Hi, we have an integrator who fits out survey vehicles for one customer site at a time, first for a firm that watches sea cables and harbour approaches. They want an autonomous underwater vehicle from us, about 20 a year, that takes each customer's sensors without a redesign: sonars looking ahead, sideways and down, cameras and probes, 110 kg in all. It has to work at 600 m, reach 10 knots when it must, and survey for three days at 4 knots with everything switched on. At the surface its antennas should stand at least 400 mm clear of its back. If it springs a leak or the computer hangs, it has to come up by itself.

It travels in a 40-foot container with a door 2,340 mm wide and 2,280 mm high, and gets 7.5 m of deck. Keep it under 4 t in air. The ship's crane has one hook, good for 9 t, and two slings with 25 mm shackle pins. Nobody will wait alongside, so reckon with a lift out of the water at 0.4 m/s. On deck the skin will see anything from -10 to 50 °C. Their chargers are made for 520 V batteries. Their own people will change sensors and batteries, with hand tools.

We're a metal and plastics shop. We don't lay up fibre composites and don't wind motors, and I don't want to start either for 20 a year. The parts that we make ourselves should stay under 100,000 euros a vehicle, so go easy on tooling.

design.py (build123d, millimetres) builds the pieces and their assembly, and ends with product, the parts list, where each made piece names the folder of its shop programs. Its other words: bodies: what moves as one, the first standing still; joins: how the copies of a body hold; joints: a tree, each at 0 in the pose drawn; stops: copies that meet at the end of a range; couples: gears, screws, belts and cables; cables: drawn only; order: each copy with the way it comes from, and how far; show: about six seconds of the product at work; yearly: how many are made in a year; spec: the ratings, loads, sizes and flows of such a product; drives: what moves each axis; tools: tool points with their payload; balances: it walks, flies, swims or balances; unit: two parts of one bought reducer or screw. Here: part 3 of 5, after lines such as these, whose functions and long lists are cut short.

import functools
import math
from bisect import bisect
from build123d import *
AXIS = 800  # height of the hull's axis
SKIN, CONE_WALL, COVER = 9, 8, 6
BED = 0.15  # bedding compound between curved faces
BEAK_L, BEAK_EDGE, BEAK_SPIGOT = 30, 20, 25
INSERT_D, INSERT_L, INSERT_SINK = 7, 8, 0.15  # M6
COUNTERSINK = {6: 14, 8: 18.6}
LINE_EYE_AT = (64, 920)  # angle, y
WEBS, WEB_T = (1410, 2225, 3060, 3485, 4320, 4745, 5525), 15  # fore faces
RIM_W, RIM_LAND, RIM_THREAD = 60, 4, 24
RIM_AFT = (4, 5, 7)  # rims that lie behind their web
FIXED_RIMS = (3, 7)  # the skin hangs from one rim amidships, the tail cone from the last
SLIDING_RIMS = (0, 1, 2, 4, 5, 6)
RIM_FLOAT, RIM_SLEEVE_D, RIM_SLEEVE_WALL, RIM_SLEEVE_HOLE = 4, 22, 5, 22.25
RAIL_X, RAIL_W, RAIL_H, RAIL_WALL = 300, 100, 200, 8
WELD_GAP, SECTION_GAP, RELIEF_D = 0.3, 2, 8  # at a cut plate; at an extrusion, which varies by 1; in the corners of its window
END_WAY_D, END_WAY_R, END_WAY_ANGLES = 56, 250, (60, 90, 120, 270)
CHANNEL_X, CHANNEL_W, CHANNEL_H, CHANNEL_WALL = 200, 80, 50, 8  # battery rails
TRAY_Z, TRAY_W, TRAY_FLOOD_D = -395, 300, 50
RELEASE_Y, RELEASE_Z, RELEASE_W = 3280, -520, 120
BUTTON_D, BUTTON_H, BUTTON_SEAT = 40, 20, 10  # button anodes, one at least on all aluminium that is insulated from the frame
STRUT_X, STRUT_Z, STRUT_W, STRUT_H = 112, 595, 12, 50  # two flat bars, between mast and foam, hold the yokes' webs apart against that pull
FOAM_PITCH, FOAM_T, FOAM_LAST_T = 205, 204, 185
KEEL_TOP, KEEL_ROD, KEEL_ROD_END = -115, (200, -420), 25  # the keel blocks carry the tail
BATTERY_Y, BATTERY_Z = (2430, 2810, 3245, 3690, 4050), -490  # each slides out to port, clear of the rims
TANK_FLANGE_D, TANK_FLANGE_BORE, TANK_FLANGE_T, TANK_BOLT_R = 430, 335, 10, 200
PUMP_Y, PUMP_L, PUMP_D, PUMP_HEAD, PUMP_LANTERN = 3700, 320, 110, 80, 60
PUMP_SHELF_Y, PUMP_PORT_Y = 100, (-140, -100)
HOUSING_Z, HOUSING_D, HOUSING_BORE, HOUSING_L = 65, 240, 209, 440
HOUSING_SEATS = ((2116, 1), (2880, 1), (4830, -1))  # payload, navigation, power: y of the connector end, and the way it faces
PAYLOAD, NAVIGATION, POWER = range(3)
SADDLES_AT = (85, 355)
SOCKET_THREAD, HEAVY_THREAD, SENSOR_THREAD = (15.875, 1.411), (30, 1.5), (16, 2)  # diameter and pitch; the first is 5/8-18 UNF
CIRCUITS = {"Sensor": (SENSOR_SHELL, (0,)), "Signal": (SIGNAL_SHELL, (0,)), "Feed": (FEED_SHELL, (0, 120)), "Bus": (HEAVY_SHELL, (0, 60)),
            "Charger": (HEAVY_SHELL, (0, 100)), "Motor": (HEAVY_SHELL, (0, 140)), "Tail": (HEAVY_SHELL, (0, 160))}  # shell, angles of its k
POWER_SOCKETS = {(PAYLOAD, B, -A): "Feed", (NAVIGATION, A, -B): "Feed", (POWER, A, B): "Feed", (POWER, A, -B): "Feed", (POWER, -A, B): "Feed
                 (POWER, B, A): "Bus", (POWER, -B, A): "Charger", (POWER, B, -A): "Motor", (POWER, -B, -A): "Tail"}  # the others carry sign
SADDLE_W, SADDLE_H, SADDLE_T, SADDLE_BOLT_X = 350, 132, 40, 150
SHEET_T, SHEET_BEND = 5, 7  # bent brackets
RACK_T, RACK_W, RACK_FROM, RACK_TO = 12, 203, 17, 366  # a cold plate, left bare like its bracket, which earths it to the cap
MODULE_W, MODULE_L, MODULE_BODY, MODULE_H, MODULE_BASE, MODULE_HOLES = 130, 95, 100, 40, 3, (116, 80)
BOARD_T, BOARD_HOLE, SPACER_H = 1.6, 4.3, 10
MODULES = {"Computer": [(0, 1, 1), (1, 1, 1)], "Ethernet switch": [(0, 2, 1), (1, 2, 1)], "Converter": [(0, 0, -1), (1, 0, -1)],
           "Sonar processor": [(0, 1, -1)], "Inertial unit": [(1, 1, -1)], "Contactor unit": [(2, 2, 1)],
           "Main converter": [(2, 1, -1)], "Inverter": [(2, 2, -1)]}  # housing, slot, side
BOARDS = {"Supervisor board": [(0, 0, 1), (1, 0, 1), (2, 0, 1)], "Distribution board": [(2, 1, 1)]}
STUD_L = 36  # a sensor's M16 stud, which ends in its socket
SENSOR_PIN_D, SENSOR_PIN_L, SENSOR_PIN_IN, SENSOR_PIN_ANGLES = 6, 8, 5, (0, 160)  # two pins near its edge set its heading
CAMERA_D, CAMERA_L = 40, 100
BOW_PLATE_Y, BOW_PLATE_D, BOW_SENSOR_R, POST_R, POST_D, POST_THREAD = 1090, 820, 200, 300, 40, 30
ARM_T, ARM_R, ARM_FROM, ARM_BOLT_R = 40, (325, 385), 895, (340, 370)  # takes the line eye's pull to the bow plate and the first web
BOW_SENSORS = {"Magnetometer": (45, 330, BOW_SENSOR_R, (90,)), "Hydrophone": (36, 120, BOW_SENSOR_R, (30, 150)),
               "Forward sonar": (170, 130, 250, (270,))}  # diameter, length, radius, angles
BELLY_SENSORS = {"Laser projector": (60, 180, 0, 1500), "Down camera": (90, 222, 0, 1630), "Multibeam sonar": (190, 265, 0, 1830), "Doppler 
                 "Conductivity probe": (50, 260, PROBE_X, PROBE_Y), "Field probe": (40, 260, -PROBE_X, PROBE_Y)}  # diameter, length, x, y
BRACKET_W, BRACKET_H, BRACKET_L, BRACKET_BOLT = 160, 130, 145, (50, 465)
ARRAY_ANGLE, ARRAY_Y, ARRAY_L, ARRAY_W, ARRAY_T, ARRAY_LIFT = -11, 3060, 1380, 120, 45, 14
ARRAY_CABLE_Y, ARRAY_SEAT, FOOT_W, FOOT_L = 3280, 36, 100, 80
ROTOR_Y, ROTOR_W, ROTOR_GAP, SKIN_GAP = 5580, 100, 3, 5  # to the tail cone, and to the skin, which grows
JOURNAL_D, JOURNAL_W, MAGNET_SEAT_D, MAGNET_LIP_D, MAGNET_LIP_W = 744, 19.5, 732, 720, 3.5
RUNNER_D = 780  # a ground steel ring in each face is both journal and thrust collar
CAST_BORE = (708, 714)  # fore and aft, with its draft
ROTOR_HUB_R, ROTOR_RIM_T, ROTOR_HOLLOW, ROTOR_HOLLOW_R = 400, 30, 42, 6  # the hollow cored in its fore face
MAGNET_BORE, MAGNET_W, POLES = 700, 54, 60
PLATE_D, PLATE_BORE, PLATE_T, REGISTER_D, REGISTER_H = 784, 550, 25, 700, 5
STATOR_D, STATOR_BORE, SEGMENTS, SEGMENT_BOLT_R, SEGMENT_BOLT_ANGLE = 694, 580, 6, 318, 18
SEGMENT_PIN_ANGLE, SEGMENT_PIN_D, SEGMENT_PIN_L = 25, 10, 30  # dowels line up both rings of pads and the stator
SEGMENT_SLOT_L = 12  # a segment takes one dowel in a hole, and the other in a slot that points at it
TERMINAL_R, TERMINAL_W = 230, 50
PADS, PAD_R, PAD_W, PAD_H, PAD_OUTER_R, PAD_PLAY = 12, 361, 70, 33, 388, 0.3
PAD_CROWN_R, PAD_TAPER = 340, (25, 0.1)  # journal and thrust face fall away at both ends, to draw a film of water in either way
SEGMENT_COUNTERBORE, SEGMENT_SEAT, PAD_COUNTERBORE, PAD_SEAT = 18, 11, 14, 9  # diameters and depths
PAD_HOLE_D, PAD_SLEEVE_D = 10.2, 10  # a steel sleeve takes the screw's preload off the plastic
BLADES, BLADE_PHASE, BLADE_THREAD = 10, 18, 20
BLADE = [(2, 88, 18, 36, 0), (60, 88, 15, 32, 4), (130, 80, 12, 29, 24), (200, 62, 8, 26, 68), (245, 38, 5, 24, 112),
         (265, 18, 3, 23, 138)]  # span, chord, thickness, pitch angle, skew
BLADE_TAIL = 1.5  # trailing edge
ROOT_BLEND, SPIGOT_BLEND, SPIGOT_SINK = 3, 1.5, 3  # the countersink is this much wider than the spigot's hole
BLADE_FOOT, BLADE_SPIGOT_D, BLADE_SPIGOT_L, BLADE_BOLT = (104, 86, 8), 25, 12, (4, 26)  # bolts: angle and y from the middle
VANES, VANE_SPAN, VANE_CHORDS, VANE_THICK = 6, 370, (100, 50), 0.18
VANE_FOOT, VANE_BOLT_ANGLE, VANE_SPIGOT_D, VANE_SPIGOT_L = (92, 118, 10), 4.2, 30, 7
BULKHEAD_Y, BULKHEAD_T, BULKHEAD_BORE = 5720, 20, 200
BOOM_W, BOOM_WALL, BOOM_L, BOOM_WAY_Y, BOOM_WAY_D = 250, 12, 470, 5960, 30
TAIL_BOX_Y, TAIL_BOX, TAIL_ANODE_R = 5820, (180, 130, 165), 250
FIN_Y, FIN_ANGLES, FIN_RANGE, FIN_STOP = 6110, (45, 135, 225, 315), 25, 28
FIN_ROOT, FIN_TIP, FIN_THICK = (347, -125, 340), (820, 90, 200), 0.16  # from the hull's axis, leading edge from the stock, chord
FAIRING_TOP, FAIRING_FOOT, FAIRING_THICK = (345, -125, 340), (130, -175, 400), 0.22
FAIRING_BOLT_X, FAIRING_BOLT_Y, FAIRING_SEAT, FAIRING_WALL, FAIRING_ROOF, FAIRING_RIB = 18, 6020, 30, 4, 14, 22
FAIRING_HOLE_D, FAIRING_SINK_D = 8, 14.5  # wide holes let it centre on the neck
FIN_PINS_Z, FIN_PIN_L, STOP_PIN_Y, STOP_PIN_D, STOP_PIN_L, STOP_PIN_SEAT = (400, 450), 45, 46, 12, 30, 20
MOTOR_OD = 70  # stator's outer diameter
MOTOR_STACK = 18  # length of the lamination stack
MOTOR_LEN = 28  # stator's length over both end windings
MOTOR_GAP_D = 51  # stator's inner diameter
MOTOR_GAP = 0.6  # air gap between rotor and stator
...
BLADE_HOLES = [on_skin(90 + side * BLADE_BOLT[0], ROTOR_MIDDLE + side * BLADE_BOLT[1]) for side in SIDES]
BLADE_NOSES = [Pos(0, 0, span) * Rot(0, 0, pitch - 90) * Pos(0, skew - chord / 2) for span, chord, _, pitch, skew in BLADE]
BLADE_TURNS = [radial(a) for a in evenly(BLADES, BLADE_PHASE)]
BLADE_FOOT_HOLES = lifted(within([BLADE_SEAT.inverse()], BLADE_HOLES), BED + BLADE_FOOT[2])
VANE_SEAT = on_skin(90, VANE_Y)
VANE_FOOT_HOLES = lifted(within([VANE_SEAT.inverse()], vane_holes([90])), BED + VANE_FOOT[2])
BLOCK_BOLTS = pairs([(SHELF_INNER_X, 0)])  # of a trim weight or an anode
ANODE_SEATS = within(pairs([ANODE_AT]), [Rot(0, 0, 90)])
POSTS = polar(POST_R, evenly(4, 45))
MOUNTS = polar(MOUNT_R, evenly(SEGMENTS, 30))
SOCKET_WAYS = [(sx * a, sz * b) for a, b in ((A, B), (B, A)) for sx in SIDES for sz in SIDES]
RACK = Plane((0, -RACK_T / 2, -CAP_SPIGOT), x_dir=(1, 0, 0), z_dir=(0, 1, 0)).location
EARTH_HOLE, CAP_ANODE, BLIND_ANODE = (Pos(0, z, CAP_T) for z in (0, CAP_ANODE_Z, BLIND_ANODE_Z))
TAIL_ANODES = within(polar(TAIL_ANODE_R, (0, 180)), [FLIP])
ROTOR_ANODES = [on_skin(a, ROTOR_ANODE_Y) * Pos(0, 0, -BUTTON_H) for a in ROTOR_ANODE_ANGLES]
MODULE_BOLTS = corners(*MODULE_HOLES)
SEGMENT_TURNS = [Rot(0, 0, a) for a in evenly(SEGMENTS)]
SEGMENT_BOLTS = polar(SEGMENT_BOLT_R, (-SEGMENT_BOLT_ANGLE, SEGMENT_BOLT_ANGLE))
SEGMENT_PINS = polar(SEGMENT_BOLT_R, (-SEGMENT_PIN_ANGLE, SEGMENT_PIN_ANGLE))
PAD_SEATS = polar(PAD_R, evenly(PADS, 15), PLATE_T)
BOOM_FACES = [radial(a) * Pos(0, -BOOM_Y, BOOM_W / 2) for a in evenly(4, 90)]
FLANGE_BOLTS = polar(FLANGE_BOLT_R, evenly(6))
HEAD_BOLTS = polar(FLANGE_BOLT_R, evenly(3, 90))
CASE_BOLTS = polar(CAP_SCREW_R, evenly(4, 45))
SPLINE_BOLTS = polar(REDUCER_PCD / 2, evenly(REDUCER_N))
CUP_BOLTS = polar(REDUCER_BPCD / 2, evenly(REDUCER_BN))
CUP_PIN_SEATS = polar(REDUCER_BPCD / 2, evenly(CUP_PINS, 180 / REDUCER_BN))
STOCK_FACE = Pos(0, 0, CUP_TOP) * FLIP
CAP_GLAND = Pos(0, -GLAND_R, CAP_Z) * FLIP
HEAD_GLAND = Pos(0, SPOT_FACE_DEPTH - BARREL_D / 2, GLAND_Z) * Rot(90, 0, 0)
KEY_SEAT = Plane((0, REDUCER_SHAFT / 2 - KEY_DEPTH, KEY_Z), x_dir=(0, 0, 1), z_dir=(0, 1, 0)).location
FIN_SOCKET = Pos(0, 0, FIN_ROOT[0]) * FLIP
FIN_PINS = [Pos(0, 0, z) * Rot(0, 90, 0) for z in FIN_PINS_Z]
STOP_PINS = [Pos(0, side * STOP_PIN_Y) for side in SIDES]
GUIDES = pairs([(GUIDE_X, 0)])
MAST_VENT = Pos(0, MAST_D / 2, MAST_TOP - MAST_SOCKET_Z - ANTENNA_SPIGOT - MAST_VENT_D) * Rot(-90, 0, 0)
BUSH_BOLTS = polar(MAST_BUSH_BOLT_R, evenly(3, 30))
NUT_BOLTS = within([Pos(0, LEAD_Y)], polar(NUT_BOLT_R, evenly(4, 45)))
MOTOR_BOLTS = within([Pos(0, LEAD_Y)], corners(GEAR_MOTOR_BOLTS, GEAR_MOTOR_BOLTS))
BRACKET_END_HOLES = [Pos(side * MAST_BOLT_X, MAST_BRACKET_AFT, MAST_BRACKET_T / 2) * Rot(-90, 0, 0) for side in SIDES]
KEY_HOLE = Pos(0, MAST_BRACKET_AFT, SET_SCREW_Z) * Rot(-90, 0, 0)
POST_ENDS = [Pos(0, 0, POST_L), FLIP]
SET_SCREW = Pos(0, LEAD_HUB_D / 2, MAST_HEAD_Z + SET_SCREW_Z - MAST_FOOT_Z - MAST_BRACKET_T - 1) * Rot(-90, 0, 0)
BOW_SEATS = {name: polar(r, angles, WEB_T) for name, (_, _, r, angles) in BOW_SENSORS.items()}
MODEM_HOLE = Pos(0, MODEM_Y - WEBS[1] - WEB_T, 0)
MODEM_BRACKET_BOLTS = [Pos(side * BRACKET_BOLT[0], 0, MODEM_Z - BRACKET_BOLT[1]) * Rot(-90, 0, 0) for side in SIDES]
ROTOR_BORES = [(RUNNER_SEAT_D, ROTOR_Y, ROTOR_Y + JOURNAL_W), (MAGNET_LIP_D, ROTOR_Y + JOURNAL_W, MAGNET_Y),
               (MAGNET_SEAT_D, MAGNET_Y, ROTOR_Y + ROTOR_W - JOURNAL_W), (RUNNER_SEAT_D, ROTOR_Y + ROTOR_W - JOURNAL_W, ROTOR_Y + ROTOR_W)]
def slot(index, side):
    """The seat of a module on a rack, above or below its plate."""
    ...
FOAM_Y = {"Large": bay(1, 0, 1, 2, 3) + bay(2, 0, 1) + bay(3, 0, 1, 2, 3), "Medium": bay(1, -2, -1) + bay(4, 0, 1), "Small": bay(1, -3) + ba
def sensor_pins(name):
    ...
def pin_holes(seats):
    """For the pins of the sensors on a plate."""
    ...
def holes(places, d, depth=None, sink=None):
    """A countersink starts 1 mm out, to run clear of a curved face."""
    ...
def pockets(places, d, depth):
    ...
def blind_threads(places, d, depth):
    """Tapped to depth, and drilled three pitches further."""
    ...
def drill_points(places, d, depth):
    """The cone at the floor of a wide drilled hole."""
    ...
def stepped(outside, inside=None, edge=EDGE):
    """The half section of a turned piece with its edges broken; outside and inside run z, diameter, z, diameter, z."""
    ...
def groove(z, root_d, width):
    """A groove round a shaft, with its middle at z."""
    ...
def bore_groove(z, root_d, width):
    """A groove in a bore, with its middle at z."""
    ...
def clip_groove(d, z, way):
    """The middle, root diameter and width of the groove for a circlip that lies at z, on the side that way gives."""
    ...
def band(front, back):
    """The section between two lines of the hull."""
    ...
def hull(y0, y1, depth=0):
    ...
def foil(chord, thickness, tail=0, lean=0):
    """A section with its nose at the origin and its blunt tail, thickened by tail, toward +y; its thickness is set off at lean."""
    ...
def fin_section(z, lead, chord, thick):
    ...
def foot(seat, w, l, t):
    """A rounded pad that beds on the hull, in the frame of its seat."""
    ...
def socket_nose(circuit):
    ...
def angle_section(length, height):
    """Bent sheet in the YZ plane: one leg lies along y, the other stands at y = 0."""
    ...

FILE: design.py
def make_module(ribs):
    with BuildPart() as module:
        Box(MODULE_W, MODULE_L, MODULE_BASE, align=UP)
        Box(MODULE_BODY, MODULE_L, MODULE_H, align=UP)
        chamfer(module.edges().group_by(Axis.Z)[-1], 2)
        if ribs:
            with Locations((0, 0, MODULE_H)):
                with GridLocations(6, 0, ribs, 1):
                    Box(3, MODULE_L, 10, align=DOWN, mode=Mode.SUBTRACT)
        holes(MODULE_BOLTS, CLEARANCE[4])
    return module.part


def make_board():
    with BuildPart() as board:
        Box(MODULE_W, MODULE_L, BOARD_T, align=UP)
        holes(MODULE_BOLTS, BOARD_HOLE)
    return board.part


# ---------------------------------------------------------------- Sensors
def socket_stud(circuit):
    """A unit's stud, which ends in its socket."""
    (d, _), *_ = CIRCUITS[circuit][0]
    Cylinder(d / 2, STUD_L, align=DOWN)
    add(Pos(0, 0, -STUD_L) * FLIP * socket_nose(circuit))


def make_sensor(d, length, circuit="Sensor", pins=()):
    with BuildPart() as sensor:
        Cylinder(d / 2, length, align=UP)
        chamfer(sensor.edges().group_by(Axis.Z)[-1], min(d, length) / 6)
        if circuit:
            socket_stud(circuit)
        else:
            Cylinder(16 / 2, STUD_L, align=DOWN)
        for at in pins:
            with Locations(at):
                Cylinder((SENSOR_PIN_D - SEAT_FIT) / 2, SENSOR_PIN_L, align=DOWN)
    return sensor.part


def make_instrument(name):
    return make_sensor(*(BOW_SENSORS | BELLY_SENSORS)[name][:2], pins=sensor_pins(name))


def make_beak_camera():
    with BuildPart() as camera:
        revolve(stepped((0, CAMERA_D - PLAY, BEAK_L + BEAK_SPIGOT, CAMERA_D + 10, CAMERA_L)), Axis.Z)
        pockets([FLIP], CAMERA_D - 10, 1)
    return camera.part


def make_bow_plate():
    with BuildPart() as plate:
        Cylinder(BOW_PLATE_D / 2, WEB_T, align=UP)
        holes(sum(BOW_SEATS.values(), [Pos()]) + POSTS, CLEARANCE[16])
        holes(pin_holes(BOW_SEATS), SENSOR_PIN_D)
        holes(polar(END_WAY_R, evenly(6)), 90)
        with Locations(*polar(sum(ARM_R) / 2, LINE_EYE_AT[:1])):
            Box(ARM_R[1] - ARM_R[0] + 2 * WELD_GAP, ARM_T + 2 * WELD_GAP, WEB_T, align=UP, mode=Mode.SUBTRACT)
    return plate.part


def make_bow_post():
    with BuildPart() as post:
        revolve(stepped((0, POST_D, POST_L), edge=1), Axis.Z)
        blind_threads(POST_ENDS, 16, POST_THREAD)
    return post.part


def make_eye_arm():
    (inner, outer), (r, y, _), lean = ARM_R, ARM_SEAT.position, slope(LINE_EYE_AT[1])
    with BuildPart() as arm:
        with BuildSketch():
            Polygon((inner, WEBS[0]), (inner, ARM_FROM), (r + lean * (ARM_FROM - y), ARM_FROM), (outer, y + (outer - r) / lean), (outer, WEBS[0]), align=None)
        extrude(amount=ARM_T)
        blind_threads([ARM_SEAT], 16, POST_THREAD)
        blind_threads(ARM_ENDS, 12, END_THREAD)
    return arm.part


def make_modem_bracket():
    with BuildPart() as bracket:
        extrude(angle_section(BRACKET_L, BRACKET_H), BRACKET_W / 2, both=True)
        holes(MODEM_BRACKET_BOLTS, CLEARANCE[10], 2 * SHEET_T)
        holes([MODEM_HOLE], CLEARANCE[16], 2 * SHEET_T)
    return bracket.part


def make_side_array():
    with BuildPart() as array:
        with BuildSketch():
            with Locations((0, ARRAY_Y - AFT_SEAM + ARRAY_L / 2)):
                SlotOverall(ARRAY_L, ARRAY_W, rotation=90)
        extrude(amount=ARRAY_T)
        chamfer(array.edges().group_by(Axis.Z)[-1], 18)
        with Locations((0, 0, ARRAY_T), (0, ARRAY_SPAN, ARRAY_T)):
            CounterBoreHole(CLEARANCE[8] / 2, 7.5, ARRAY_T - ARRAY_SEAT)
    return array.part


# ---------------------------------------------------------------- Ring motor
def make_side_plate():
    with BuildPart() as plate:
        revolve(stepped((0, PLATE_D, PLATE_T, REGISTER_D, PLATE_T + REGISTER_H), (0, PLATE_BORE, PLATE_T + REGISTER_H), 0), Axis.Z)
        with Locations(*within(within(SEGMENT_TURNS, SEGMENT_BOLTS), [FLIP])):
            CounterBoreHole(CLEARANCE[10] / 2, SEGMENT_COUNTERBORE / 2, SEGMENT_SEAT)
        holes(within(SEGMENT_TURNS, SEGMENT_PINS), SEGMENT_PIN_D)
        holes(MOUNTS, 12)
        blind_threads(PAD_SEATS, 6, M6_THREAD)
    return plate.part


def pad_plan(middle, r):
    """Between the plate's register and an arc about a point so far out from the hull's axis."""
    with BuildSketch() as plan:
        with Locations((middle - PAD_R, 0)):
            Circle(r)
        with Locations((-PAD_R, 0)):
            Circle(REGISTER_D / 2 + PLAY, mode=Mode.SUBTRACT)
        Rectangle(PAD_W, PAD_W, mode=Mode.INTERSECT)
    return plan.sketch


def make_bearing_pad():
    length, fall = PAD_TAPER
    half = [(PAD_W / 2, 0), (PAD_W / 2, PAD_THRUST - fall), (PAD_W / 2 - length, PAD_THRUST)]
    with BuildPart() as pad:
        extrude(pad_plan(0, PAD_OUTER_R), PAD_THRUST)
        with BuildSketch(Plane.YZ):
            Polygon(*half, *((-y, z) for y, z in half[::-1]), align=None)
        extrude(amount=PAD_W, both=True, mode=Mode.INTERSECT)
        extrude(pad_plan(JOURNAL_D / 2 - PAD_PLAY - PAD_CROWN_R, PAD_CROWN_R), PAD_H)
        with Locations((0, 0, PAD_H)):
            CounterBoreHole(PAD_HOLE_D / 2, PAD_COUNTERBORE / 2, PAD_SEAT)
    return pad.part


def make_runner():
    with BuildPart() as ring:
        Cylinder(RUNNER_D / 2, JOURNAL_W, align=UP)
        Hole(JOURNAL_D / 2)
    return ring.part


def make_stator_segment():
    half, seat, depth = 180 / SEGMENTS - 0.2, SEGMENT_PIN_D + PLAY, SEGMENT_PIN_L / 2 + 2
    with BuildPart() as segment:
        revolve(Rot(0, 0, -half) * stepped((0, STATOR_D, STATOR_L), (0, STATOR_BORE, STATOR_L), 1), Axis.Z, 2 * half)
        with Locations(*polar(STATOR_D / 2, [6.6 * k - 23.1 for k in range(8)], STATOR_L / 2)):
            Box(3, 4, MAGNET_W, mode=Mode.SUBTRACT)  # between its nine poles
        with Locations((TERMINAL_R, 0, STATOR_L / 2)):
            Box(STATOR_BORE / 2 - TERMINAL_R + 5, TERMINAL_W, TERMINAL_W, align=(Align.MIN, Align.CENTER, Align.CENTER))
        pockets(lifted(SEGMENT_BOLTS, STATOR_L) + within(SEGMENT_BOLTS, [FLIP]), 10, 22)
        pockets(within(SEGMENT_PINS[:1], [Pos(0, 0, STATOR_L), FLIP]), seat, depth)
        with BuildSketch(Plane.XY, Plane.XY.offset(STATOR_L - depth)):
            with Locations(SEGMENT_PINS[1].position):
                SlotOverall(SEGMENT_SLOT_L, seat, rotation=90)
        extrude(amount=depth, mode=Mode.SUBTRACT)
    return segment.part


def make_magnet_ring():
    with BuildPart() as ring:
        revolve(stepped((0, MAGNET_SEAT_D - 2 * PLAY, MAGNET_W), (0, MAGNET_BORE, MAGNET_W)), Axis.Z)
        with PolarLocations(MAGNET_BORE / 2, POLES):
            Box(12, 3, MAGNET_W, align=UP, mode=Mode.SUBTRACT)  # between the magnets
    return ring.part


def rotor_cone(y, under=0):
    return (radius(ROTOR_MIDDLE) + slope(ROTOR_MIDDLE) * (y - ROTOR_MIDDLE) - under, y)


def rotor_blank(stock=0):
    """With so much stock on its faces, and its bore as cast."""
    ends = (ROTOR_Y - stock, ROTOR_Y + ROTOR_W + stock)
    with BuildPart() as ring:
        revolve(band([rotor_cone(y) for y in ends], [(d / 2, y) for d, y in zip(CAST_BORE, ends)]), Axis.Y)
    return ring.part


def rotor_hollow(stock=0):
    ends = (ROTOR_Y - stock, ROTOR_Y + ROTOR_HOLLOW)
    with BuildPart() as hollow:
        with BuildSketch(MERIDIAN) as section:
            Polygon(*(rotor_cone(y, ROTOR_RIM_T) for y in ends), *((ROTOR_HUB_R, y) for y in ends[::-1]), align=None)
            fillet(section.vertices().group_by(Axis.Y)[-1], ROTOR_HOLLOW_R)
        revolve(axis=Axis.Y)
    return hollow.part


def make_rotor_ring():
    with BuildPart() as ring:
        add(rotor_blank())
        add(rotor_hollow(), mode=Mode.SUBTRACT)
        for d, front, back in ROTOR_BORES:
            pockets([fore(front)], d, back - front)
        seats, depth = within(BLADE_TURNS, [BLADE_SEAT]), BLADE_SPIGOT_L + 1
        holes(seats, BLADE_SPIGOT_D, depth, BLADE_SPIGOT_D + SPIGOT_SINK)
        drill_points(seats, BLADE_SPIGOT_D, depth)
        blind_threads(within(BLADE_TURNS, BLADE_HOLES), 8, BLADE_THREAD)
        pockets(lifted(ROTOR_ANODES, BUTTON_H + 1), BUTTON_D + 1, BUTTON_H + 1)
        blind_threads(ROTOR_ANODES, 6, M6_THREAD)
    return ring.part


def spigot_section(r, length):
    """Half a cast spigot, with a lead-in, and a blend that runs out inside the foot."""
    root = 2 * BED
    with BuildSketch(Plane.XZ) as section:
        Polygon((0, -length), (r - 1, -length), (r, 1 - length), (r, root), (r + 3, root), (r + 3, 3), (0, 3), align=None)
        fillet(section.vertices().sort_by_distance((r, root, 0))[0], SPIGOT_BLEND)
    return section.sketch


def rooted(span, spigot_d, spigot_l):
    """Blends a blade or vane into its foot, and adds the spigot that locates it in a hole of this diameter."""
    revolve(spigot_section(spigot_d / 2 - 0.3, spigot_l), Axis.Z)
    flanks = faces().filter_by(lambda face: face.bounding_box().size.Z > span / 2)
    fillet(flanks.edges().filter_by(lambda edge: edge.bounding_box().max.Z < span / 10), ROOT_BLEND)


def blade_casting():
    with BuildPart() as blade:
        loft([at * foil(chord, thick, BLADE_TAIL, pitch) for at, (_, chord, thick, pitch, _) in zip(BLADE_NOSES, BLADE)])
        add(foot(BLADE_SEAT, *BLADE_FOOT))
        rooted(BLADE[-1][0], BLADE_SPIGOT_D, BLADE_SPIGOT_L)
    return blade.part


def make_blade():
    with BuildPart() as blade:
        add(blade_casting())
        holes(BLADE_FOOT_HOLES, CLEARANCE[8], 12, COUNTERSINK[8])
    return blade.part


def vane_casting():
    with BuildPart() as vane:
        loft([Pos(0, -chord / 2, z) * foil(chord, chord * VANE_THICK, BLADE_TAIL / 2) for z, chord in zip((2, VANE_SPAN), VANE_CHORDS)], ruled=True)
        add(foot(VANE_SEAT, *VANE_FOOT))
        rooted(VANE_SPAN, VANE_SPIGOT_D, VANE_SPIGOT_L)
    return vane.part


def make_vane():
    with BuildPart() as vane:
        add(vane_casting())
        holes(VANE_FOOT_HOLES, CLEARANCE[8], 14, COUNTERSINK[8])
    return vane.part


# ---------------------------------------------------------------- Tail frame, actuators and fins
def make_tail_bulkhead():
    with BuildPart() as bulkhead:
        Cylinder(WEB_R[7], BULKHEAD_T, align=UP)
        Hole(BULKHEAD_BORE / 2)
        holes(polar(END_WAY_R, END_WAY_ANGLES), END_WAY_D)
        holes(MOUNTS, CLEARANCE[12])
        holes(rim_bolts(7), 10)
        holes(TAIL_ANODES, 6)
    return bulkhead.part


def make_tail_boom():
    with BuildPart() as boom:
        with BuildSketch(Plane.XZ):
            Rectangle(BOOM_W, BOOM_W)
            offset(amount=-BOOM_WALL, kind=Kind.INTERSECTION, mode=Mode.SUBTRACT)
        extrude(amount=-BOOM_L)
        seats = within(BOOM_FACES, [Pos(0, FIN_Y)])
        holes(seats, CASE_D, 2 * BOOM_WALL)
        holes(within(seats, FLANGE_BOLTS), 8, 2 * BOOM_WALL)
        holes(within(BOOM_FACES, [Pos(0, BOOM_WAY_Y)]), BOOM_WAY_D, 2 * BOOM_WALL)
        holes([BOOM_FACES[0] * Pos(0, TAIL_BOX_Y)], CLEARANCE[HEAVY_THREAD[0]], 2 * BOOM_WALL)
    return boom.part


def make_tail_box():
    with BuildPart() as box:
        Box(*TAIL_BOX, align=UP)
        chamfer(box.edges(), 8)
        socket_stud("Tail")
    return box.part


def make_actuator_case():
    rim = MOTOR_Z + MOTOR_STACK
    seat = BEARINGS_Z[1] + BEARING_W
    with BuildPart() as case:
        revolve(stepped((CASE_Z, CASE_D - 2 * PLAY, FLANGE_Z, FLANGE_D, JOINT_Z, SPIGOT_D - 2 * PLAY, SPIGOT_TOP),
                        (CASE_Z, CASE_MOUTH, CAP_TOP + 1, MOTOR_OD + PLAY, rim, MOTOR_OD - 3, rim + WINDING_H + 2, BEARING_SEAT_D, seat, BEARING_D - 4, seat + 2,
                         REDUCER_PD + 2.5, SPLINE_Z, SPLINE_SEAT_D, SPIGOT_TOP)), Axis.Z)
        groove(CASE_GROOVE_Z, SPIGOT_D - 2 * GROOVE_DEPTH, GROOVE_W)
        holes(FLANGE_BOLTS, CLEARANCE[8])
        holes(HEAD_BOLTS, 6)
        blind_threads(lifted(SPLINE_BOLTS, SPLINE_Z), 5, SPLINE_THREAD)
        blind_threads(within([Pos(0, 0, CASE_Z) * FLIP], CASE_BOLTS), 4, M4_THREAD)
    return case.part

def lead_pocket():
    with BuildSketch(Plane.XY.offset(CAP_TOP)) as plan:
        with BuildLine(mode=Mode.PRIVATE) as middle:
            CenterArc((0, 0), LEAD_POCKET_R, 270 - LEAD_POCKET_ARC / 2, LEAD_POCKET_ARC)
        SlotArc(middle.edge(), LEAD_POCKET_W)
    return plan.sketch


def make_actuator_cap():
    with BuildPart() as cap:
        revolve(stepped((CAP_Z, CASE_D - 1, CASE_Z, CASE_MOUTH - PLAY, CAP_TOP),
                        (CAP_Z, 0, BEARINGS_Z[0] - 2, BEARING_D - 4, BEARINGS_Z[0] - BEARING_FLOAT, BEARING_SEAT_D, CAP_TOP)), Axis.Z)
        groove(CAP_GROOVE_Z, CASE_MOUTH - 2 * GROOVE_DEPTH, GROOVE_W)
        holes(CASE_BOLTS, CLEARANCE[4])
        extrude(lead_pocket(), LEAD_POCKET_DEPTH, dir=(0, 0, -1), mode=Mode.SUBTRACT)
        holes([CAP_GLAND], 12)  # M12 x 1.5
    return cap.part


def make_actuator_head():
    root, width = BORE_CLIP[:2]
    with BuildPart() as head:
        revolve(stepped((JOINT_Z, FLANGE_D, HEAD_FLANGE_TOP, BARREL_D, BARREL_TOP, COLLAR_D, COLLAR_TOP, NECK_D, NECK_TOP),
                        (JOINT_Z, SPIGOT_D, SPIGOT_TOP + 0.5, SPLINE_SEAT_D, SPLINE_TOP + 6.5, CAVITY_D, CAVITY_TOP, BALL_D + SEAT_FIT, BALL_Z + BALL_W, BALL_SHOULDER,
                         BALL_RELIEF_TOP, NECK_BORE, NEEDLE_Z, NEEDLE_D + SEAT_FIT, NEEDLE_Z + NEEDLE_W, SEAL_D, NECK_TOP)), Axis.Z)
        bore_groove(BALL_Z - width / 2, root, width)
        holes(FLANGE_BOLTS, CLEARANCE[8])
        holes(HEAD_BOLTS, CLEARANCE[6])
        pockets(lifted([HEAD_GLAND], 2 * SPOT_FACE_DEPTH), SPOT_FACE_D, 2 * SPOT_FACE_DEPTH)
        holes([HEAD_GLAND], 12, 14)  # M12 x 1.5
    return head.part


def make_motor_shaft():
    low, high = BEARINGS_Z
    with BuildPart() as shaft:
        revolve(stepped((low, BEARING_JOURNAL_D, low + BEARING_W, BEARING_SHOULDER, MOTOR_Z - 4, MOTOR_BORE + 4, MOTOR_Z - 2, MOTOR_BORE - PLAY, MOTOR_Z + MOTOR_STACK + 2,
                         BEARING_SHOULDER, high, BEARING_JOURNAL_D, HUB_Z, REDUCER_SHAFT - SEAT_FIT, SHAFT_TOP), edge=0.3), Axis.Z)
        with BuildSketch(Plane(KEY_SEAT)):
            SlotOverall(KEY_L, KEY_W)
        extrude(amount=KEY_W, mode=Mode.SUBTRACT)
        blind_threads([Pos(0, 0, SHAFT_TOP)], 5, SHAFT_THREAD)
    return shaft.part


def make_fin_stock():
    with BuildPart() as stock:
        revolve(stepped((CUP_TOP - 4, REDUCER_BORE - JOURNAL_FIT, CUP_TOP, STOCK_FLANGE_D - PLAY, ENCODER_Z + ENCODER_T, STOCK_FLANGE_D + 2, CAVITY_TOP, STOCK_HUB_D, BALL_Z,
                         BALL_BORE + JOURNAL_FIT, BALL_RELIEF_TOP + 1, STOCK_SPAN_D, NEEDLE_Z - NEEDLE_PROUD, STOCK_D + JOURNAL_FIT, FIN_ROOT[0], STOCK_END_D - PLAY, STOCK_TOP)), Axis.Z)
        groove(*clip_groove(BALL_BORE, BALL_Z + BALL_W, 1))
        groove(*clip_groove(STOCK_D, CLIP_Z, 1))
        blind_threads(within([STOCK_FACE], CUP_BOLTS), 5, M5_THREAD)
        pockets(within([STOCK_FACE], CUP_PIN_SEATS), CUP_PIN_SEAT_D, CUP_PIN_HOLE)
        holes(FIN_PINS, 8)
    return stock.part


def make_fin():
    with BuildPart() as fin:
        loft([fin_section(*row, FIN_THICK) for row in (FIN_ROOT, FIN_TIP)], ruled=True)
        pockets([FIN_SOCKET], STOCK_END_D, FIN_SOCKET_L)
        drill_points([FIN_SOCKET], STOCK_END_D, FIN_SOCKET_L)
        pockets(within([FIN_SOCKET], STOP_PINS), STOP_PIN_D, STOP_PIN_SEAT)
        holes(FIN_PINS, 8)
    return fin.part


def make_fin_fairing():
    back = Pos(0, -FIN_Y, 0)
    seats = lifted(within([back], FAIRING_HOLES), FAIRING_SEAT)
    with BuildPart() as hollow:
        loft([Pos(0, lead + FAIRING_WALL, z - FAIRING_ROOF) * foil(0.9 * chord, chord * FAIRING_THICK - 2.5 * FAIRING_WALL)
              for z, lead, chord in (FAIRING_FOOT, FAIRING_TOP)], ruled=True)
        with Locations(back * on_skin(90, FAIRING_BOLT_Y)):
            Box(AXIS, FAIRING_RIB, AXIS, mode=Mode.SUBTRACT)  # the rib that takes its screws
    with BuildPart() as fairing:
        loft([fin_section(*row, FAIRING_THICK) for row in (FAIRING_FOOT, FAIRING_TOP)], ruled=True)
        add(back * hull(FIN_Y - 200, FIN_Y + 250, -BED), mode=Mode.SUBTRACT)
        add(hollow.part, mode=Mode.SUBTRACT)
        Hole(NECK_D / 2 + 0.3)
        with BuildSketch(Plane.XY.offset(NECK_TOP)):
            for middle in (90, 270):
                with BuildLine(mode=Mode.PRIVATE) as swing:
                    CenterArc((0, 0), STOP_PIN_Y, middle - FIN_STOP, 2 * FIN_STOP)
                SlotArc(swing.edge(), STOP_PIN_D + 1)
        extrude(amount=-10, mode=Mode.SUBTRACT)
        holes(seats, FAIRING_HOLE_D, 2 * FAIRING_SEAT)
        pockets(lifted(seats, 60), FAIRING_SINK_D, 60)
    return fairing.part


def make_motor_stack():
    with BuildPart() as stack:
        with Locations((0, 0, MOTOR_STACK / 2)):
            Cylinder(MOTOR_OD / 2, MOTOR_STACK)
            Cylinder(MOTOR_GAP_D / 2, MOTOR_STACK, mode=Mode.SUBTRACT)
        with Locations((0, 0, MOTOR_STACK / 2)):
            with PolarLocations(MOTOR_GAP_D / 2, MOTOR_SLOTS):
                Box(2.4, 1.2, MOTOR_STACK, mode=Mode.SUBTRACT)  # slot mouths between the teeth
    return stack.part


def make_motor_windings():
    tall = (MOTOR_LEN - MOTOR_STACK) / 2
    outer, inner = MOTOR_OD / 2 - MOTOR_RIM, MOTOR_GAP_D / 2 + 1.3
    with BuildPart() as windings:
        for z in (-tall / 2, MOTOR_STACK + tall / 2):
            with Locations((0, 0, z)):
                Cylinder(outer, tall)
                Cylinder(inner, tall, mode=Mode.SUBTRACT)
        ends = windings.edges().filter_by(GeomType.CIRCLE).group_by(Axis.Z)
        chamfer(ends[0] + ends[-1], tall * 0.3)
        for z in (-tall, MOTOR_STACK + tall):
            with Locations((0, 0, z)):
                with PolarLocations((outer + inner) / 2, MOTOR_SLOTS):
                    Box(outer - inner + 2, 0.5 + MOTOR_OD / 150, tall * 1.5, mode=Mode.SUBTRACT)  # between the coils
    return windings.part


def make_motor_rotor():
    outer = MOTOR_GAP_D / 2 - MOTOR_GAP
    with BuildPart() as rotor:
        with Locations((0, 0, MOTOR_STACK / 2)):
            Cylinder(outer, MOTOR_STACK + 4)  # the magnets stand 2 mm out at each end
            Cylinder(MOTOR_BORE / 2, MOTOR_STACK + 4, mode=Mode.SUBTRACT)
            with PolarLocations(outer, MOTOR_POLES):
                Box((outer - MOTOR_BORE / 2) * 1.1, 0.5, MOTOR_STACK + 4, mode=Mode.SUBTRACT)  # between the magnets
    return rotor.part


def make_motor_leads():
    top = (MOTOR_LEN + MOTOR_STACK) / 2
    mid = (MOTOR_OD / 2 - MOTOR_RIM + MOTOR_GAP_D / 2 + 1.3) / 2
    with BuildPart() as leads:
        for k in (-1, 0, 1):  # three phases; the first 15 mm of about 300
            with Locations(Location((0, 0, 0), (0, 0, 180 + (k + 0.5) * 360 / MOTOR_SLOTS)) * Location((mid, 0, top + 7.5))):
                Cylinder(MOTOR_WIRE / 2, 15)
        if MOTOR_HALL:
            with BuildPart(mode=Mode.ADD):
                with Locations((0, 0, top + 0.6)):
                    Cylinder(mid + 2, 1.2)
                    Cylinder(MOTOR_GAP_D / 2 + 0.4, 1.2, mode=Mode.SUBTRACT)
                    Box(MOTOR_OD, MOTOR_OD, 9, align=(Align.MAX, Align.CENTER, Align.CENTER), mode=Mode.SUBTRACT)
                for k in (-1, 0, 1):  # the sensors reach down beside the magnets' ends, 120 electrical degrees apart
                    with Locations(Location((0, 0, 0), (0, 0, k * 240 / MOTOR_POLES)) * Location((MOTOR_GAP_D / 2 + 0.65, 0, MOTOR_STACK + 0.2))):
                        Box(1, 2.8, top + 0.8 - MOTOR_STACK, align=(Align.CENTER, Align.CENTER, Align.MIN))
                for k in (-2, -1, 0, 1, 2):
                    with Locations((mid, k * 1.4, top + MOTOR_BOARD / 2)):
                        Box(1.2, 1.2, MOTOR_BOARD)  # pads of the five thin sensor leads
    return leads.part


def make_reducer_circular_spline():
    with BuildPart() as ring:
        Cylinder(REDUCER_OD / 2, REDUCER_W, align=(Align.CENTER, Align.CENTER, Align.MIN))
        chamfer(ring.edges().filter_by(GeomType.CIRCLE), 0.01 * REDUCER_OD)
        Hole(0.501 * REDUCER_PD)  # the fine teeth (0.2 to 1 mm high) are drawn as smooth faces
        with PolarLocations(REDUCER_PCD / 2, REDUCER_N):
            Hole(REDUCER_HOLE / 2)
    return ring.part


def make_reducer_flexspline():
    r, t = 0.4965 * REDUCER_PD, 0.012 * REDUCER_PD  # outside radius and wall of the cup
    low, b = REDUCER_P + REDUCER_W - REDUCER_L, REDUCER_BOSS / 2
    with BuildPart() as cup:
        with BuildSketch(Plane.XZ):
            with BuildLine():
                Polyline((0, low), (b, low), (b, low + t / 2), (r - 4 * t, low + t / 2), (r - t / 2, low + 4 * t), (r - t / 2, -t), (r, 0), (r, REDUCER_W),
                         (r - 1.5 * t, REDUCER_W), (r - 1.5 * t, -t), (r - 1.5 * t, low + 4.5 * t), (r - 4.5 * t, low + 1.5 * t), (b, low + 1.5 * t), (b, low + 7 * t), (0, low + 7 * t), close=True)
            make_face()
        revolve(axis=Axis.Z)
        Hole(REDUCER_BORE / 2)
        with PolarLocations(REDUCER_BPCD / 2, REDUCER_BN):
            Hole(REDUCER_BHOLE / 2)
        holes(CUP_PIN_SEATS, CUP_PIN_D + SEAT_FIT)
    return cup.part


def make_reducer_wave_generator():
    ball, mid = 0.07 * REDUCER_PD, 0.41 * REDUCER_PD  # balls of the thin bearing and their circle; its ellipse (a few tenths) isn't drawn
    up = (Align.CENTER, Align.CENTER, Align.MAX)
    with BuildPart() as plug:
        with Locations((0, 0, REDUCER_W - 0.3)):
            Cylinder(0.475 * REDUCER_PD, REDUCER_W - 0.3, align=up)
        with BuildSketch(Plane.XY.offset(REDUCER_W)):  # gap between the races, where the balls show
            Circle(mid + 0.4 * ball)
            Circle(mid - 0.4 * ball, mode=Mode.SUBTRACT)
        extrude(amount=-REDUCER_W / 2, mode=Mode.SUBTRACT)
        with Locations((0, 0, REDUCER_W / 2)):
            with PolarLocations(mid, 23):
                Sphere(ball / 2)
        with Locations((0, 0, REDUCER_W + REDUCER_P)):
            Cylinder(REDUCER_HUB / 2, REDUCER_W + REDUCER_P, align=up)
            Hole(REDUCER_SHAFT / 2)
            if REDUCER_KEY:
                with Locations((0, REDUCER_SHAFT / 4 + REDUCER_KH / 2, 0)):
                    Box(REDUCER_KEY, REDUCER_SHAFT / 2 + REDUCER_KH, 3 * (REDUCER_W + REDUCER_P), mode=Mode.SUBTRACT)
        with Locations(Location((0, -REDUCER_HUB / 4, REDUCER_W + REDUCER_P / 2), (90, 0, 0)), Location((REDUCER_HUB / 4, 0, REDUCER_W + REDUCER_P / 2), (0, 90, 0))):
            Cylinder(REDUCER_SET / 2, REDUCER_HUB / 2, mode=Mode.SUBTRACT)
    return plug.part


def make_key():
    with BuildPart() as key:
        with BuildSketch():
            SlotOverall(KEY_L, KEY_W)
        extrude(amount=KEY_W)
    return key.part


def make_shaft_seal():
    with BuildPart() as seal:
        revolve(stepped((0, SEAL_D, SEAL_W), (0, SEAL_D - 4, SEAL_W - 2, STOCK_D - 0.3, SEAL_W), 0.3), Axis.Z)
        revolve(stepped((1, STOCK_D + 4, SEAL_W - 1), (1, STOCK_D - 0.3, SEAL_W - 1), 0), Axis.Z)  # lip
    return seal.part


def make_gland(thread):
    with BuildPart() as gland:
        with BuildSketch():
            RegularPolygon(8.5, 6, major_radius=False)
        extrude(amount=8)
        revolve(stepped((-thread, 12, 0, 14, GLAND_L)), Axis.Z)
    return gland.part


# ---------------------------------------------------------------- Mast
def mast_bracket_plan():
    with BuildSketch() as plan:
        with Locations((0, -MAST_BRACKET_FORE)):
            RectangleRounded(MAST_BRACKET_W, MAST_BRACKET_FORE + MAST_BRACKET_AFT, 8, align=(Align.CENTER, Align.MIN))
    return plan.sketch


def make_mast_foot():
    top = MAST_BRACKET_T
    with BuildPart() as bracket:
        extrude(mast_bracket_plan(), top)
        with BuildSketch():
            with Locations((0, -MAST_BRACKET_FORE)):
                SlotCenterToCenter(2 * MAST_BRACKET_FORE, CARRIAGE_WAY_D, rotation=90)
        extrude(amount=top, mode=Mode.SUBTRACT)
        pockets(lifted(GUIDES, top), GUIDE_D + PLAY, GUIDE_SEAT)
        holes([Pos(0, LEAD_Y)], LEAD_BUSH_D)
        blind_threads(pairs([BUFFER_AT], top), 6, BUFFER_THREAD)
        holes([Pos(SWITCH_AT)], 12)  # M12 x 1
        blind_threads(BRACKET_END_HOLES, 10, END_THREAD)
    return bracket.part


def make_mast_head_bracket():
    top = MAST_BRACKET_T
    with BuildPart() as bracket:
        extrude(mast_bracket_plan(), top)
        Hole(MAST_BUSH_D / 2)
        blind_threads(within([FLIP], BUSH_BOLTS), 4, M4_THREAD)
        pockets(within(GUIDES, [FLIP]), GUIDE_D + PLAY, GUIDE_SEAT)
        holes([Pos(0, LEAD_Y)], LEAD_HUB_D + 4)
        blind_threads(within(pairs([BUFFER_AT]), [FLIP]), 6, BUFFER_THREAD)
        holes([Pos(SWITCH_AT)], 12)  # M12 x 1
        blind_threads(lifted(MOTOR_BOLTS, top), 5, GEAR_MOTOR_THREAD)
        blind_threads(BRACKET_END_HOLES, 10, END_THREAD)
        pockets([KEY_HOLE], KEY_HOLE_D, MAST_BRACKET_AFT - LEAD_Y)
    return bracket.part


def make_mast_carriage():
    front, back = CARRIAGE_ENDS
    with BuildPart() as carriage:
        with BuildSketch():
            with Locations((0, (front + back) / 2)):
                RectangleRounded(CARRIAGE_W, back - front, 8)
        extrude(amount=CARRIAGE_T)
        pockets([Pos(0, 0, CARRIAGE_T)], MAST_D + 2 * PLAY, CARRIAGE_SOCKET)
        Hole(CARRIAGE_WAY_D / 2)
        holes(GUIDES, GUIDE_BUSH_D)
        holes([Pos(0, LEAD_Y)], NUT_D + 2 * PLAY)
        blind_threads(lifted(NUT_BOLTS, CARRIAGE_T), 5, M5_THREAD)
    return carriage.part


def make_guide_rod():
    with BuildPart() as rod:
        Cylinder(GUIDE_D / 2, GUIDE_L, align=UP)
    return rod.part


def make_mast_tube():
    with BuildPart() as tube:
        Cylinder(MAST_D / 2, MAST_TOP - MAST_SOCKET_Z, align=UP)
        Hole(MAST_D / 2 - MAST_WALL)
        holes([MAST_VENT], MAST_VENT_D, 2 * MAST_WALL)
    return tube.part


def make_mast_bush():
    d, t = MAST_BUSH_FLANGE
    with BuildPart() as bush:
        revolve(stepped((-MAST_BRACKET_T, MAST_BUSH_D - 2 * PLAY, 0, d, t), (-MAST_BRACKET_T, MAST_D + MAST_BUSH_PLAY, t)), Axis.Z)
        holes(BUSH_BOLTS, CLEARANCE[4])
    return bush.part


def make_guide_bush():
    d, t = GUIDE_BUSH_FLANGE
    with BuildPart() as bush:
        revolve(stepped((-GUIDE_BUSH_L, GUIDE_BUSH_D - 2 * PLAY, 0, d, t), (-GUIDE_BUSH_L, GUIDE_D + GUIDE_BUSH_PLAY, t)), Axis.Z)
        groove(*clip_groove(GUIDE_BUSH_D, -CARRIAGE_T - CLIP_PLAY, -1))
    return bush.part


def make_antenna():
    with BuildPart() as antenna:
        Cylinder(ANTENNA_D / 2, ANTENNA_H, align=UP)
        chamfer(antenna.edges().group_by(Axis.Z)[-1], 4)
        Cylinder(MAST_D / 2 - MAST_WALL - PLAY, ANTENNA_SPIGOT, align=DOWN)
    return antenna.part


def make_lead_screw():
    with BuildPart() as screw:
        revolve(stepped((-16, LEAD_JOURNAL_D - PLAY, 0, LEAD_D, LEAD_L - 34, LEAD_HUB_D, LEAD_L)), Axis.Z)
        pockets([Pos(0, 0, LEAD_L)], GEAR_SHAFT_D + PLAY, GEAR_SHAFT_L)
        pockets([SET_SCREW], 5, 9)
    return screw.part


def make_lead_nut():
    with BuildPart() as nut:
        revolve(stepped((-NUT_L, NUT_D, 0, NUT_FLANGE_D, NUT_FLANGE_T), (-NUT_L, LEAD_D + 2 * PLAY, NUT_FLANGE_T)), Axis.Z)
        holes(polar(NUT_BOLT_R, evenly(4, 45)), CLEARANCE[5])
    return nut.part


def make_mast_motor():
    with BuildPart() as motor:
        with BuildSketch():
            RectangleRounded(GEAR_MOTOR_FLANGE, GEAR_MOTOR_FLANGE, 5)
        extrude(amount=8)
        revolve(stepped((8, GEAR_MOTOR_D + 4, 45, GEAR_MOTOR_D, GEAR_MOTOR_L), edge=1), Axis.Z)
        holes(corners(GEAR_MOTOR_BOLTS, GEAR_MOTOR_BOLTS), CLEARANCE[5])
        pockets([FLIP], GEAR_SHAFT_D + PLAY, 30.2)
    return motor.part


def make_mast_motor_shaft():
    with BuildPart() as shaft:
        revolve(stepped((-GEAR_SHAFT_L, GEAR_SHAFT_D, 30)), Axis.Z)
        with Locations((0, GEAR_SHAFT_D / 2 - 1, -4)):
            Box(GEAR_SHAFT_D, 2, GEAR_SHAFT_L, align=(Align.CENTER, Align.MIN, Align.MAX), mode=Mode.SUBTRACT)  # flat
    return shaft.part


def make_buffer():
    with BuildPart() as buffer:
        Cylinder(10, BUFFER_H, align=UP)
        Cylinder(3, 18, align=DOWN)
    return buffer.part


# ---------------------------------------------------------------- Standard parts
def hexagon_socket(z, size, depth):
    with BuildSketch(Plane.XY.offset(z)) as recess:
        RegularPolygon(size / 2, 6, major_radius=False)
    extrude(recess.sketch, -depth, mode=Mode.SUBTRACT)


@functools.cache
def make_cap_screw(d, length):
    with BuildPart() as screw:
        Cylinder(HEAD_D[d] / 2, d, align=UP)
        Cylinder(d / 2, length, align=DOWN)
        hexagon_socket(d, KEY_SIZE[d], d / 2)
    return screw.part


@functools.cache
def make_countersunk_screw(d, length):
    with BuildPart() as screw:
        Cone(d / 2, 1.12 * d, 0.62 * d, align=DOWN)
        Cylinder(d / 2, length, align=DOWN)
        hexagon_socket(0, KEY_SIZE[d] - 1, 0.4 * d)
    return screw.part


def make_set_screw():
    with BuildPart() as screw:
        Cylinder(2.5, 8, align=DOWN)
        hexagon_socket(0, 2.5, 2.5)
    return screw.part


@functools.cache
def make_nut(d=16):
    flats, hexagon, collar = LOCK_NUTS[d]
    with BuildPart() as nut:
        with BuildSketch():
            RegularPolygon(flats / 2, 6, major_radius=False)
        extrude(amount=hexagon)
        with Locations((0, 0, hexagon)):
            Cone(0.47 * flats, 0.4 * flats, collar, align=UP)  # the collar of its nylon ring
        Hole(d / 2)
    return nut.part


def make_thin_nut(d, flats, height):
    with BuildPart() as nut:
        with BuildSketch():
            RegularPolygon(flats / 2, 6, major_radius=False)
        extrude(amount=height)
        Hole(d / 2)
    return nut.part


def make_circlip(d):
    root, _, t, lug, back, hole, wide, gap = CIRCLIPS[d]
    inner = root / 2  # it sits on the groove's floor
    across = gap / 2 + wide / 2  # from the middle to a plier hole
    with BuildPart() as ring:
        with BuildSketch() as flat:
            with Locations((0, 0.2 * back)):
                Circle(inner + 0.8 * back)  # off centre: the ring thins towards its lugs
            with Locations((-across, -0.6 * inner), (across, -0.6 * inner)):
                Rectangle(wide, inner + lug, align=(Align.CENTER, Align.MAX))
            Circle(inner + lug, mode=Mode.INTERSECT)
            Circle(inner, mode=Mode.SUBTRACT)
            Rectangle(gap, inner + 2 * lug, align=(Align.CENTER, Align.MAX), mode=Mode.SUBTRACT)
            fillet(flat.vertices(), 0.15 * back)
            down = math.sqrt((inner + lug - hole) ** 2 - across**2)
            with Locations((-across, -down), (across, -down)):
                Circle(hole / 2, mode=Mode.SUBTRACT)  # for the pliers
        extrude(amount=t)
    return ring.part


def make_bore_circlip():
    root, _, t, lug, back, hole, gap = BORE_CLIP
    outer = root / 2  # it presses on the groove's floor
    reach, across = outer - lug + hole, gap / 2 + hole  # a plier hole from the middle of the ring, and of the gap
    turn = math.asin(across / reach)
    with BuildPart() as ring:
        with BuildSketch() as flat:
            Circle(outer + back)
            with Locations((0, -0.2 * back)):
                Circle(outer - 0.8 * back, mode=Mode.SUBTRACT)  # off centre: the ring thins towards its lugs
            with Locations(Rot(0, 0, math.degrees(turn)) * Pos(-gap / 4, -outer)):
                Rectangle(2 * hole + gap / 2, 2 * lug)
            mirror(about=Plane.YZ)
            Circle(outer, mode=Mode.INTERSECT)
            Rectangle(gap, 2 * outer, align=(Align.CENTER, Align.MAX), mode=Mode.SUBTRACT)
            fillet(flat.vertices(), 0.2 * back)
            with Locations(*((side * across, -reach * math.cos(turn)) for side in SIDES)):
                Circle(hole / 2, mode=Mode.SUBTRACT)  # for the pliers
        extrude(amount=t)
    return ring.part


def make_insert():
    with BuildPart() as insert:
        Cylinder(INSERT_D / 2, INSERT_L, align=DOWN)
        Hole(6 / 2)
    return insert.part


def make_threaded_rod(d, length):
    with BuildPart() as rod:
        Cylinder(d / 2, length, align=DOWN)
    return rod.part


def make_ring(bore, outside, width):
    """A washer, spacer, bearing ring or encoder ring."""
    with BuildPart() as ring:
        Cylinder(outside / 2, width, align=UP)
        Hole(bore / 2)
    return ring.part


def make_pin(d, length):
    with BuildPart() as pin:
        revolve(stepped((0, d, length), edge=d / 20), Axis.Z)
    return pin.part


def make_flanged_bush(bore, outside, length, flange, t):
    with BuildPart() as bush:
        revolve(stepped((t - length, outside, 0, flange, t), (t - length, bore, t), 0.2), Axis.Z)
    return bush.part


def make_o_ring(bore, cord):
    with BuildPart() as ring:
        Torus((bore + cord) / 2, cord / 2)
    return ring.part


@functools.cache
def make_screw_plug():
    with BuildPart() as plug:
        revolve(stepped((-12, 16, 0, 21, 3)), Axis.Z)
        hexagon_socket(3, 8, 7.5)
    return plug.part


def make_eye_bolt():
    with BuildPart() as eye:
        with Locations(Pos(0, 0, 30.5) * Rot(90, 0, 0)):
            Torus(24.5, 7)
        revolve(stepped((-27, 16, 0, 35, 12), edge=1), Axis.Z)
    return eye.part


# ---------------------------------------------------------------- Places, in the hull's frame
def at_z(frames, *heights):
    return within(frames, [Pos(0, 0, z) for z in heights])


def facing_down(frames, z):
    return within(frames, [Pos(0, 0, z) * FLIP])


HALVES = [Pos(), FLIP]
HOUSINGS = [(aft(y) if way > 0 else fore(y)) * Pos(0, HOUSING_Z) for y, way in HOUSING_SEATS]
HOUSING_ENDS = within(HOUSINGS, [Pos(), Pos(0, 0, -HOUSING_L) * FLIP])
SADDLE_Y = [y - way * along for y, way in HOUSING_SEATS for along in SADDLES_AT]
BATTERIES = [Pos(0, y, BATTERY_Z) for y in BATTERY_Y]
TANKS = [fore(WEBS[0] - TANK_FLANGE_T / 2), aft(PLATE_Y + TANK_FLANGE_T / 2)]
PUMP = Pos(0, PUMP_Y, 0)
PLATES = [aft(PLATE_Y), fore(BULKHEAD_Y)]
BOOM = radial(FIN_ANGLES[0]) * Pos(0, BOOM_Y, 0)
FINS = [radial(a) * Pos(0, FIN_Y, 0) for a in FIN_ANGLES]
MAST = [Pos(0, MAST_Y, 0)]
FEET = [[on_skin(a, SCREW_ROW[k], ARRAY_LEAN) for a in (ARRAY_ANGLE, 180 - ARRAY_ANGLE)] for k in (3, 4)]
KEEL_ENDS = within([fore(WEBS[4]), aft(KEEL_TO)], pairs([KEEL_ROD]))
COMB_FACES = [aft(y + WEB_T) for y in WEBS[1:6]]
UNDER_SHELVES = [Pos(0, y, SHELF_Z) * FLIP for y in SADDLE_Y]
ANODES = within([aft(WEBS[4] + WEB_T)], ANODE_SEATS)
EARTH_LUGS = [HOUSINGS[POWER] * EARTH_HOLE, UNDER_SHELVES[-2] * BLOCK_BOLTS[1] * Rot(0, 0, -90)]
RACKS = within(HOUSINGS, [RACK])
STRAPS = [fore(y + SADDLE_T / 2) * Pos(0, HOUSING_Z) for y in SADDLE_Y]
SADDLES = [fore(y + SADDLE_T / 2) * Pos(0, SHELF_TOP) for y in SADDLE_Y]
WEDGES = within(RACKS, [Pos(), Pos(0, 0, RACK_T) * FLIP])
BOW_PLATE, TRAY, BULKHEAD = fore(BOW_PLATE_Y + WEB_T), Pos(0, TRAY_Y, TRAY_Z), fore(BOOM_Y)
FOAM_BLOCKS = {size: [face for y in middles for face in (fore(y + FOAM_T / 2), aft(y - FOAM_T / 2))] for size, middles in FOAM_Y.items()}
AFT_KEEL = [aft(WEBS[5] + WEB_T + k * FOAM_T) for k in range(3)]


def rim_washers(rims):
    """On the side of a rim that is away from its web."""
    return [(aft(RIMS[k] + RIM_W + RIM_GAPS[k]) if k in RIM_AFT else fore(RIMS[k] - RIM_GAPS[k])) * at for k in rims for at in rim_bolts(k)]


def circuit_at(housing, x, z):
    return POWER_SOCKETS.get((housing, x, z), "Signal")


def racked(seats):
    return [RACKS[housing] * slot(index, side) for housing, index, side in seats]


MODULE_SEATS = sorted(seat for seats in MODULES.values() for seat in seats)
BOARD_SEATS = sorted(seat for seats in BOARDS.values() for seat in seats)
SOCKET_SEATS = {circuit: [(housing, x, z) for housing in range(3) for x, z in SOCKET_WAYS if circuit_at(housing, x, z) == circuit]
                for circuit in CIRCUITS if circuit != "Sensor"}
PLUGGED_UNITS = {"Sensor": (*BOW_SENSORS, "Bow junction", *BELLY_SENSORS, "Depth gauge", "Modem", "Key switch"), "Charger": ("Charge socket",), "Tail": ("Tail junction",)}

PLACES = {
    "Beak cap": [aft(0)],
    "Beak camera": [aft(0)],
    **{name: [Pos()] for name in ("Bow fairing", "Fore top port", "Fore top starboard", "Aft top port", "Aft top starboard", "Side port", "Side starboard",
                                  "Dorsal fairing", "Hatch", "Tail cap", "Rotor ring", "Sonar window")},
    **{name: [FLIP] for name in ("Fore belly port", "Fore belly starboard", "Aft belly port", "Aft belly starboard")},
    "Tail cone half": CONE_HALVES,
    "Skin screw": sunk(BOW_SCREWS + [at for at in within(HALVES, holes_in(FORE_SEAM, SKIN_END, -AXIS, AXIS))
                                     if all((at.position - seat.position).length > 1 for seat in FEET[0] + FEET[1])]
                       + BELLY_SCREWS[-1] + within([FLIP], BELLY_SCREWS[1]), 8),
    "Cover screw": sunk(lifted(HUMP_HOLES + HATCH_HOLES, BED + COVER), 6),
    "Tail cap screw": sunk(within(CONE_HALVES, CONE_CAP_HOLES), 6),
    "Insert": lifted(within(CONE_HALVES, CONE_CAP_HOLES), -CONE_WALL - BED - INSERT_SINK),
    "Cover insert": lifted(HUMP_HOLES + HATCH_HOLES, -INSERT_SINK),

    "Cone insert": lifted(within(CONE_HALVES, CONE_FAIRING_HOLES), -INSERT_SINK),
    "Line eye": [LINE_EYE * Rot(0, 0, 90)],
    "Eye arm": [ARM],
    "Arm screw": facing_down(within([fore(WEBS[0] + WEB_T)], ARM_BOLTS), 0),
    "Fore array foot": FEET[0],
    "Aft array foot": FEET[1],
    "Side array": lifted(FEET[0], ARRAY_LIFT),
    "Array screw": lifted(FEET[0] + FEET[1], ARRAY_LIFT + ARRAY_SEAT),

    **{f"Web {k + 1}": [fore(y + WEB_T)] for k, y in enumerate(WEBS)},
    **{f"Rim half {k + 1}": HALVES for k in range(8)},
    "Rim washer": rim_washers(FIXED_RIMS),
    "Rim sleeve": [fore(RIMS[k] + RIM_W + RIM_FLOAT) * at for k in SLIDING_RIMS for at in rim_bolts(k)],
    "Sleeve washer": rim_washers(SLIDING_RIMS),
    "Rail": within([aft(WEBS[0] + WEB_T)], polar(RAIL_X, (0, 180))),
    "Battery rail": [Pos(side * CHANNEL_X, WEBS[1] + WEB_T, BATTERY_Z) * Rot(-90, 0, 0) for side in SIDES],
    "Yoke strut": within([aft(WEBS[2] + WEB_T)], pairs([(STRUT_X, STRUT_Z)])),
    "Shelf": [Pos(0, y, SHELF_Z) for y in SADDLE_Y + [PUMP_Y + side * PUMP_SHELF_Y for side in SIDES]],
    "Sensor tray": [TRAY],
    "Release plate": [Pos(0, RELEASE_Y, RELEASE_Z)],
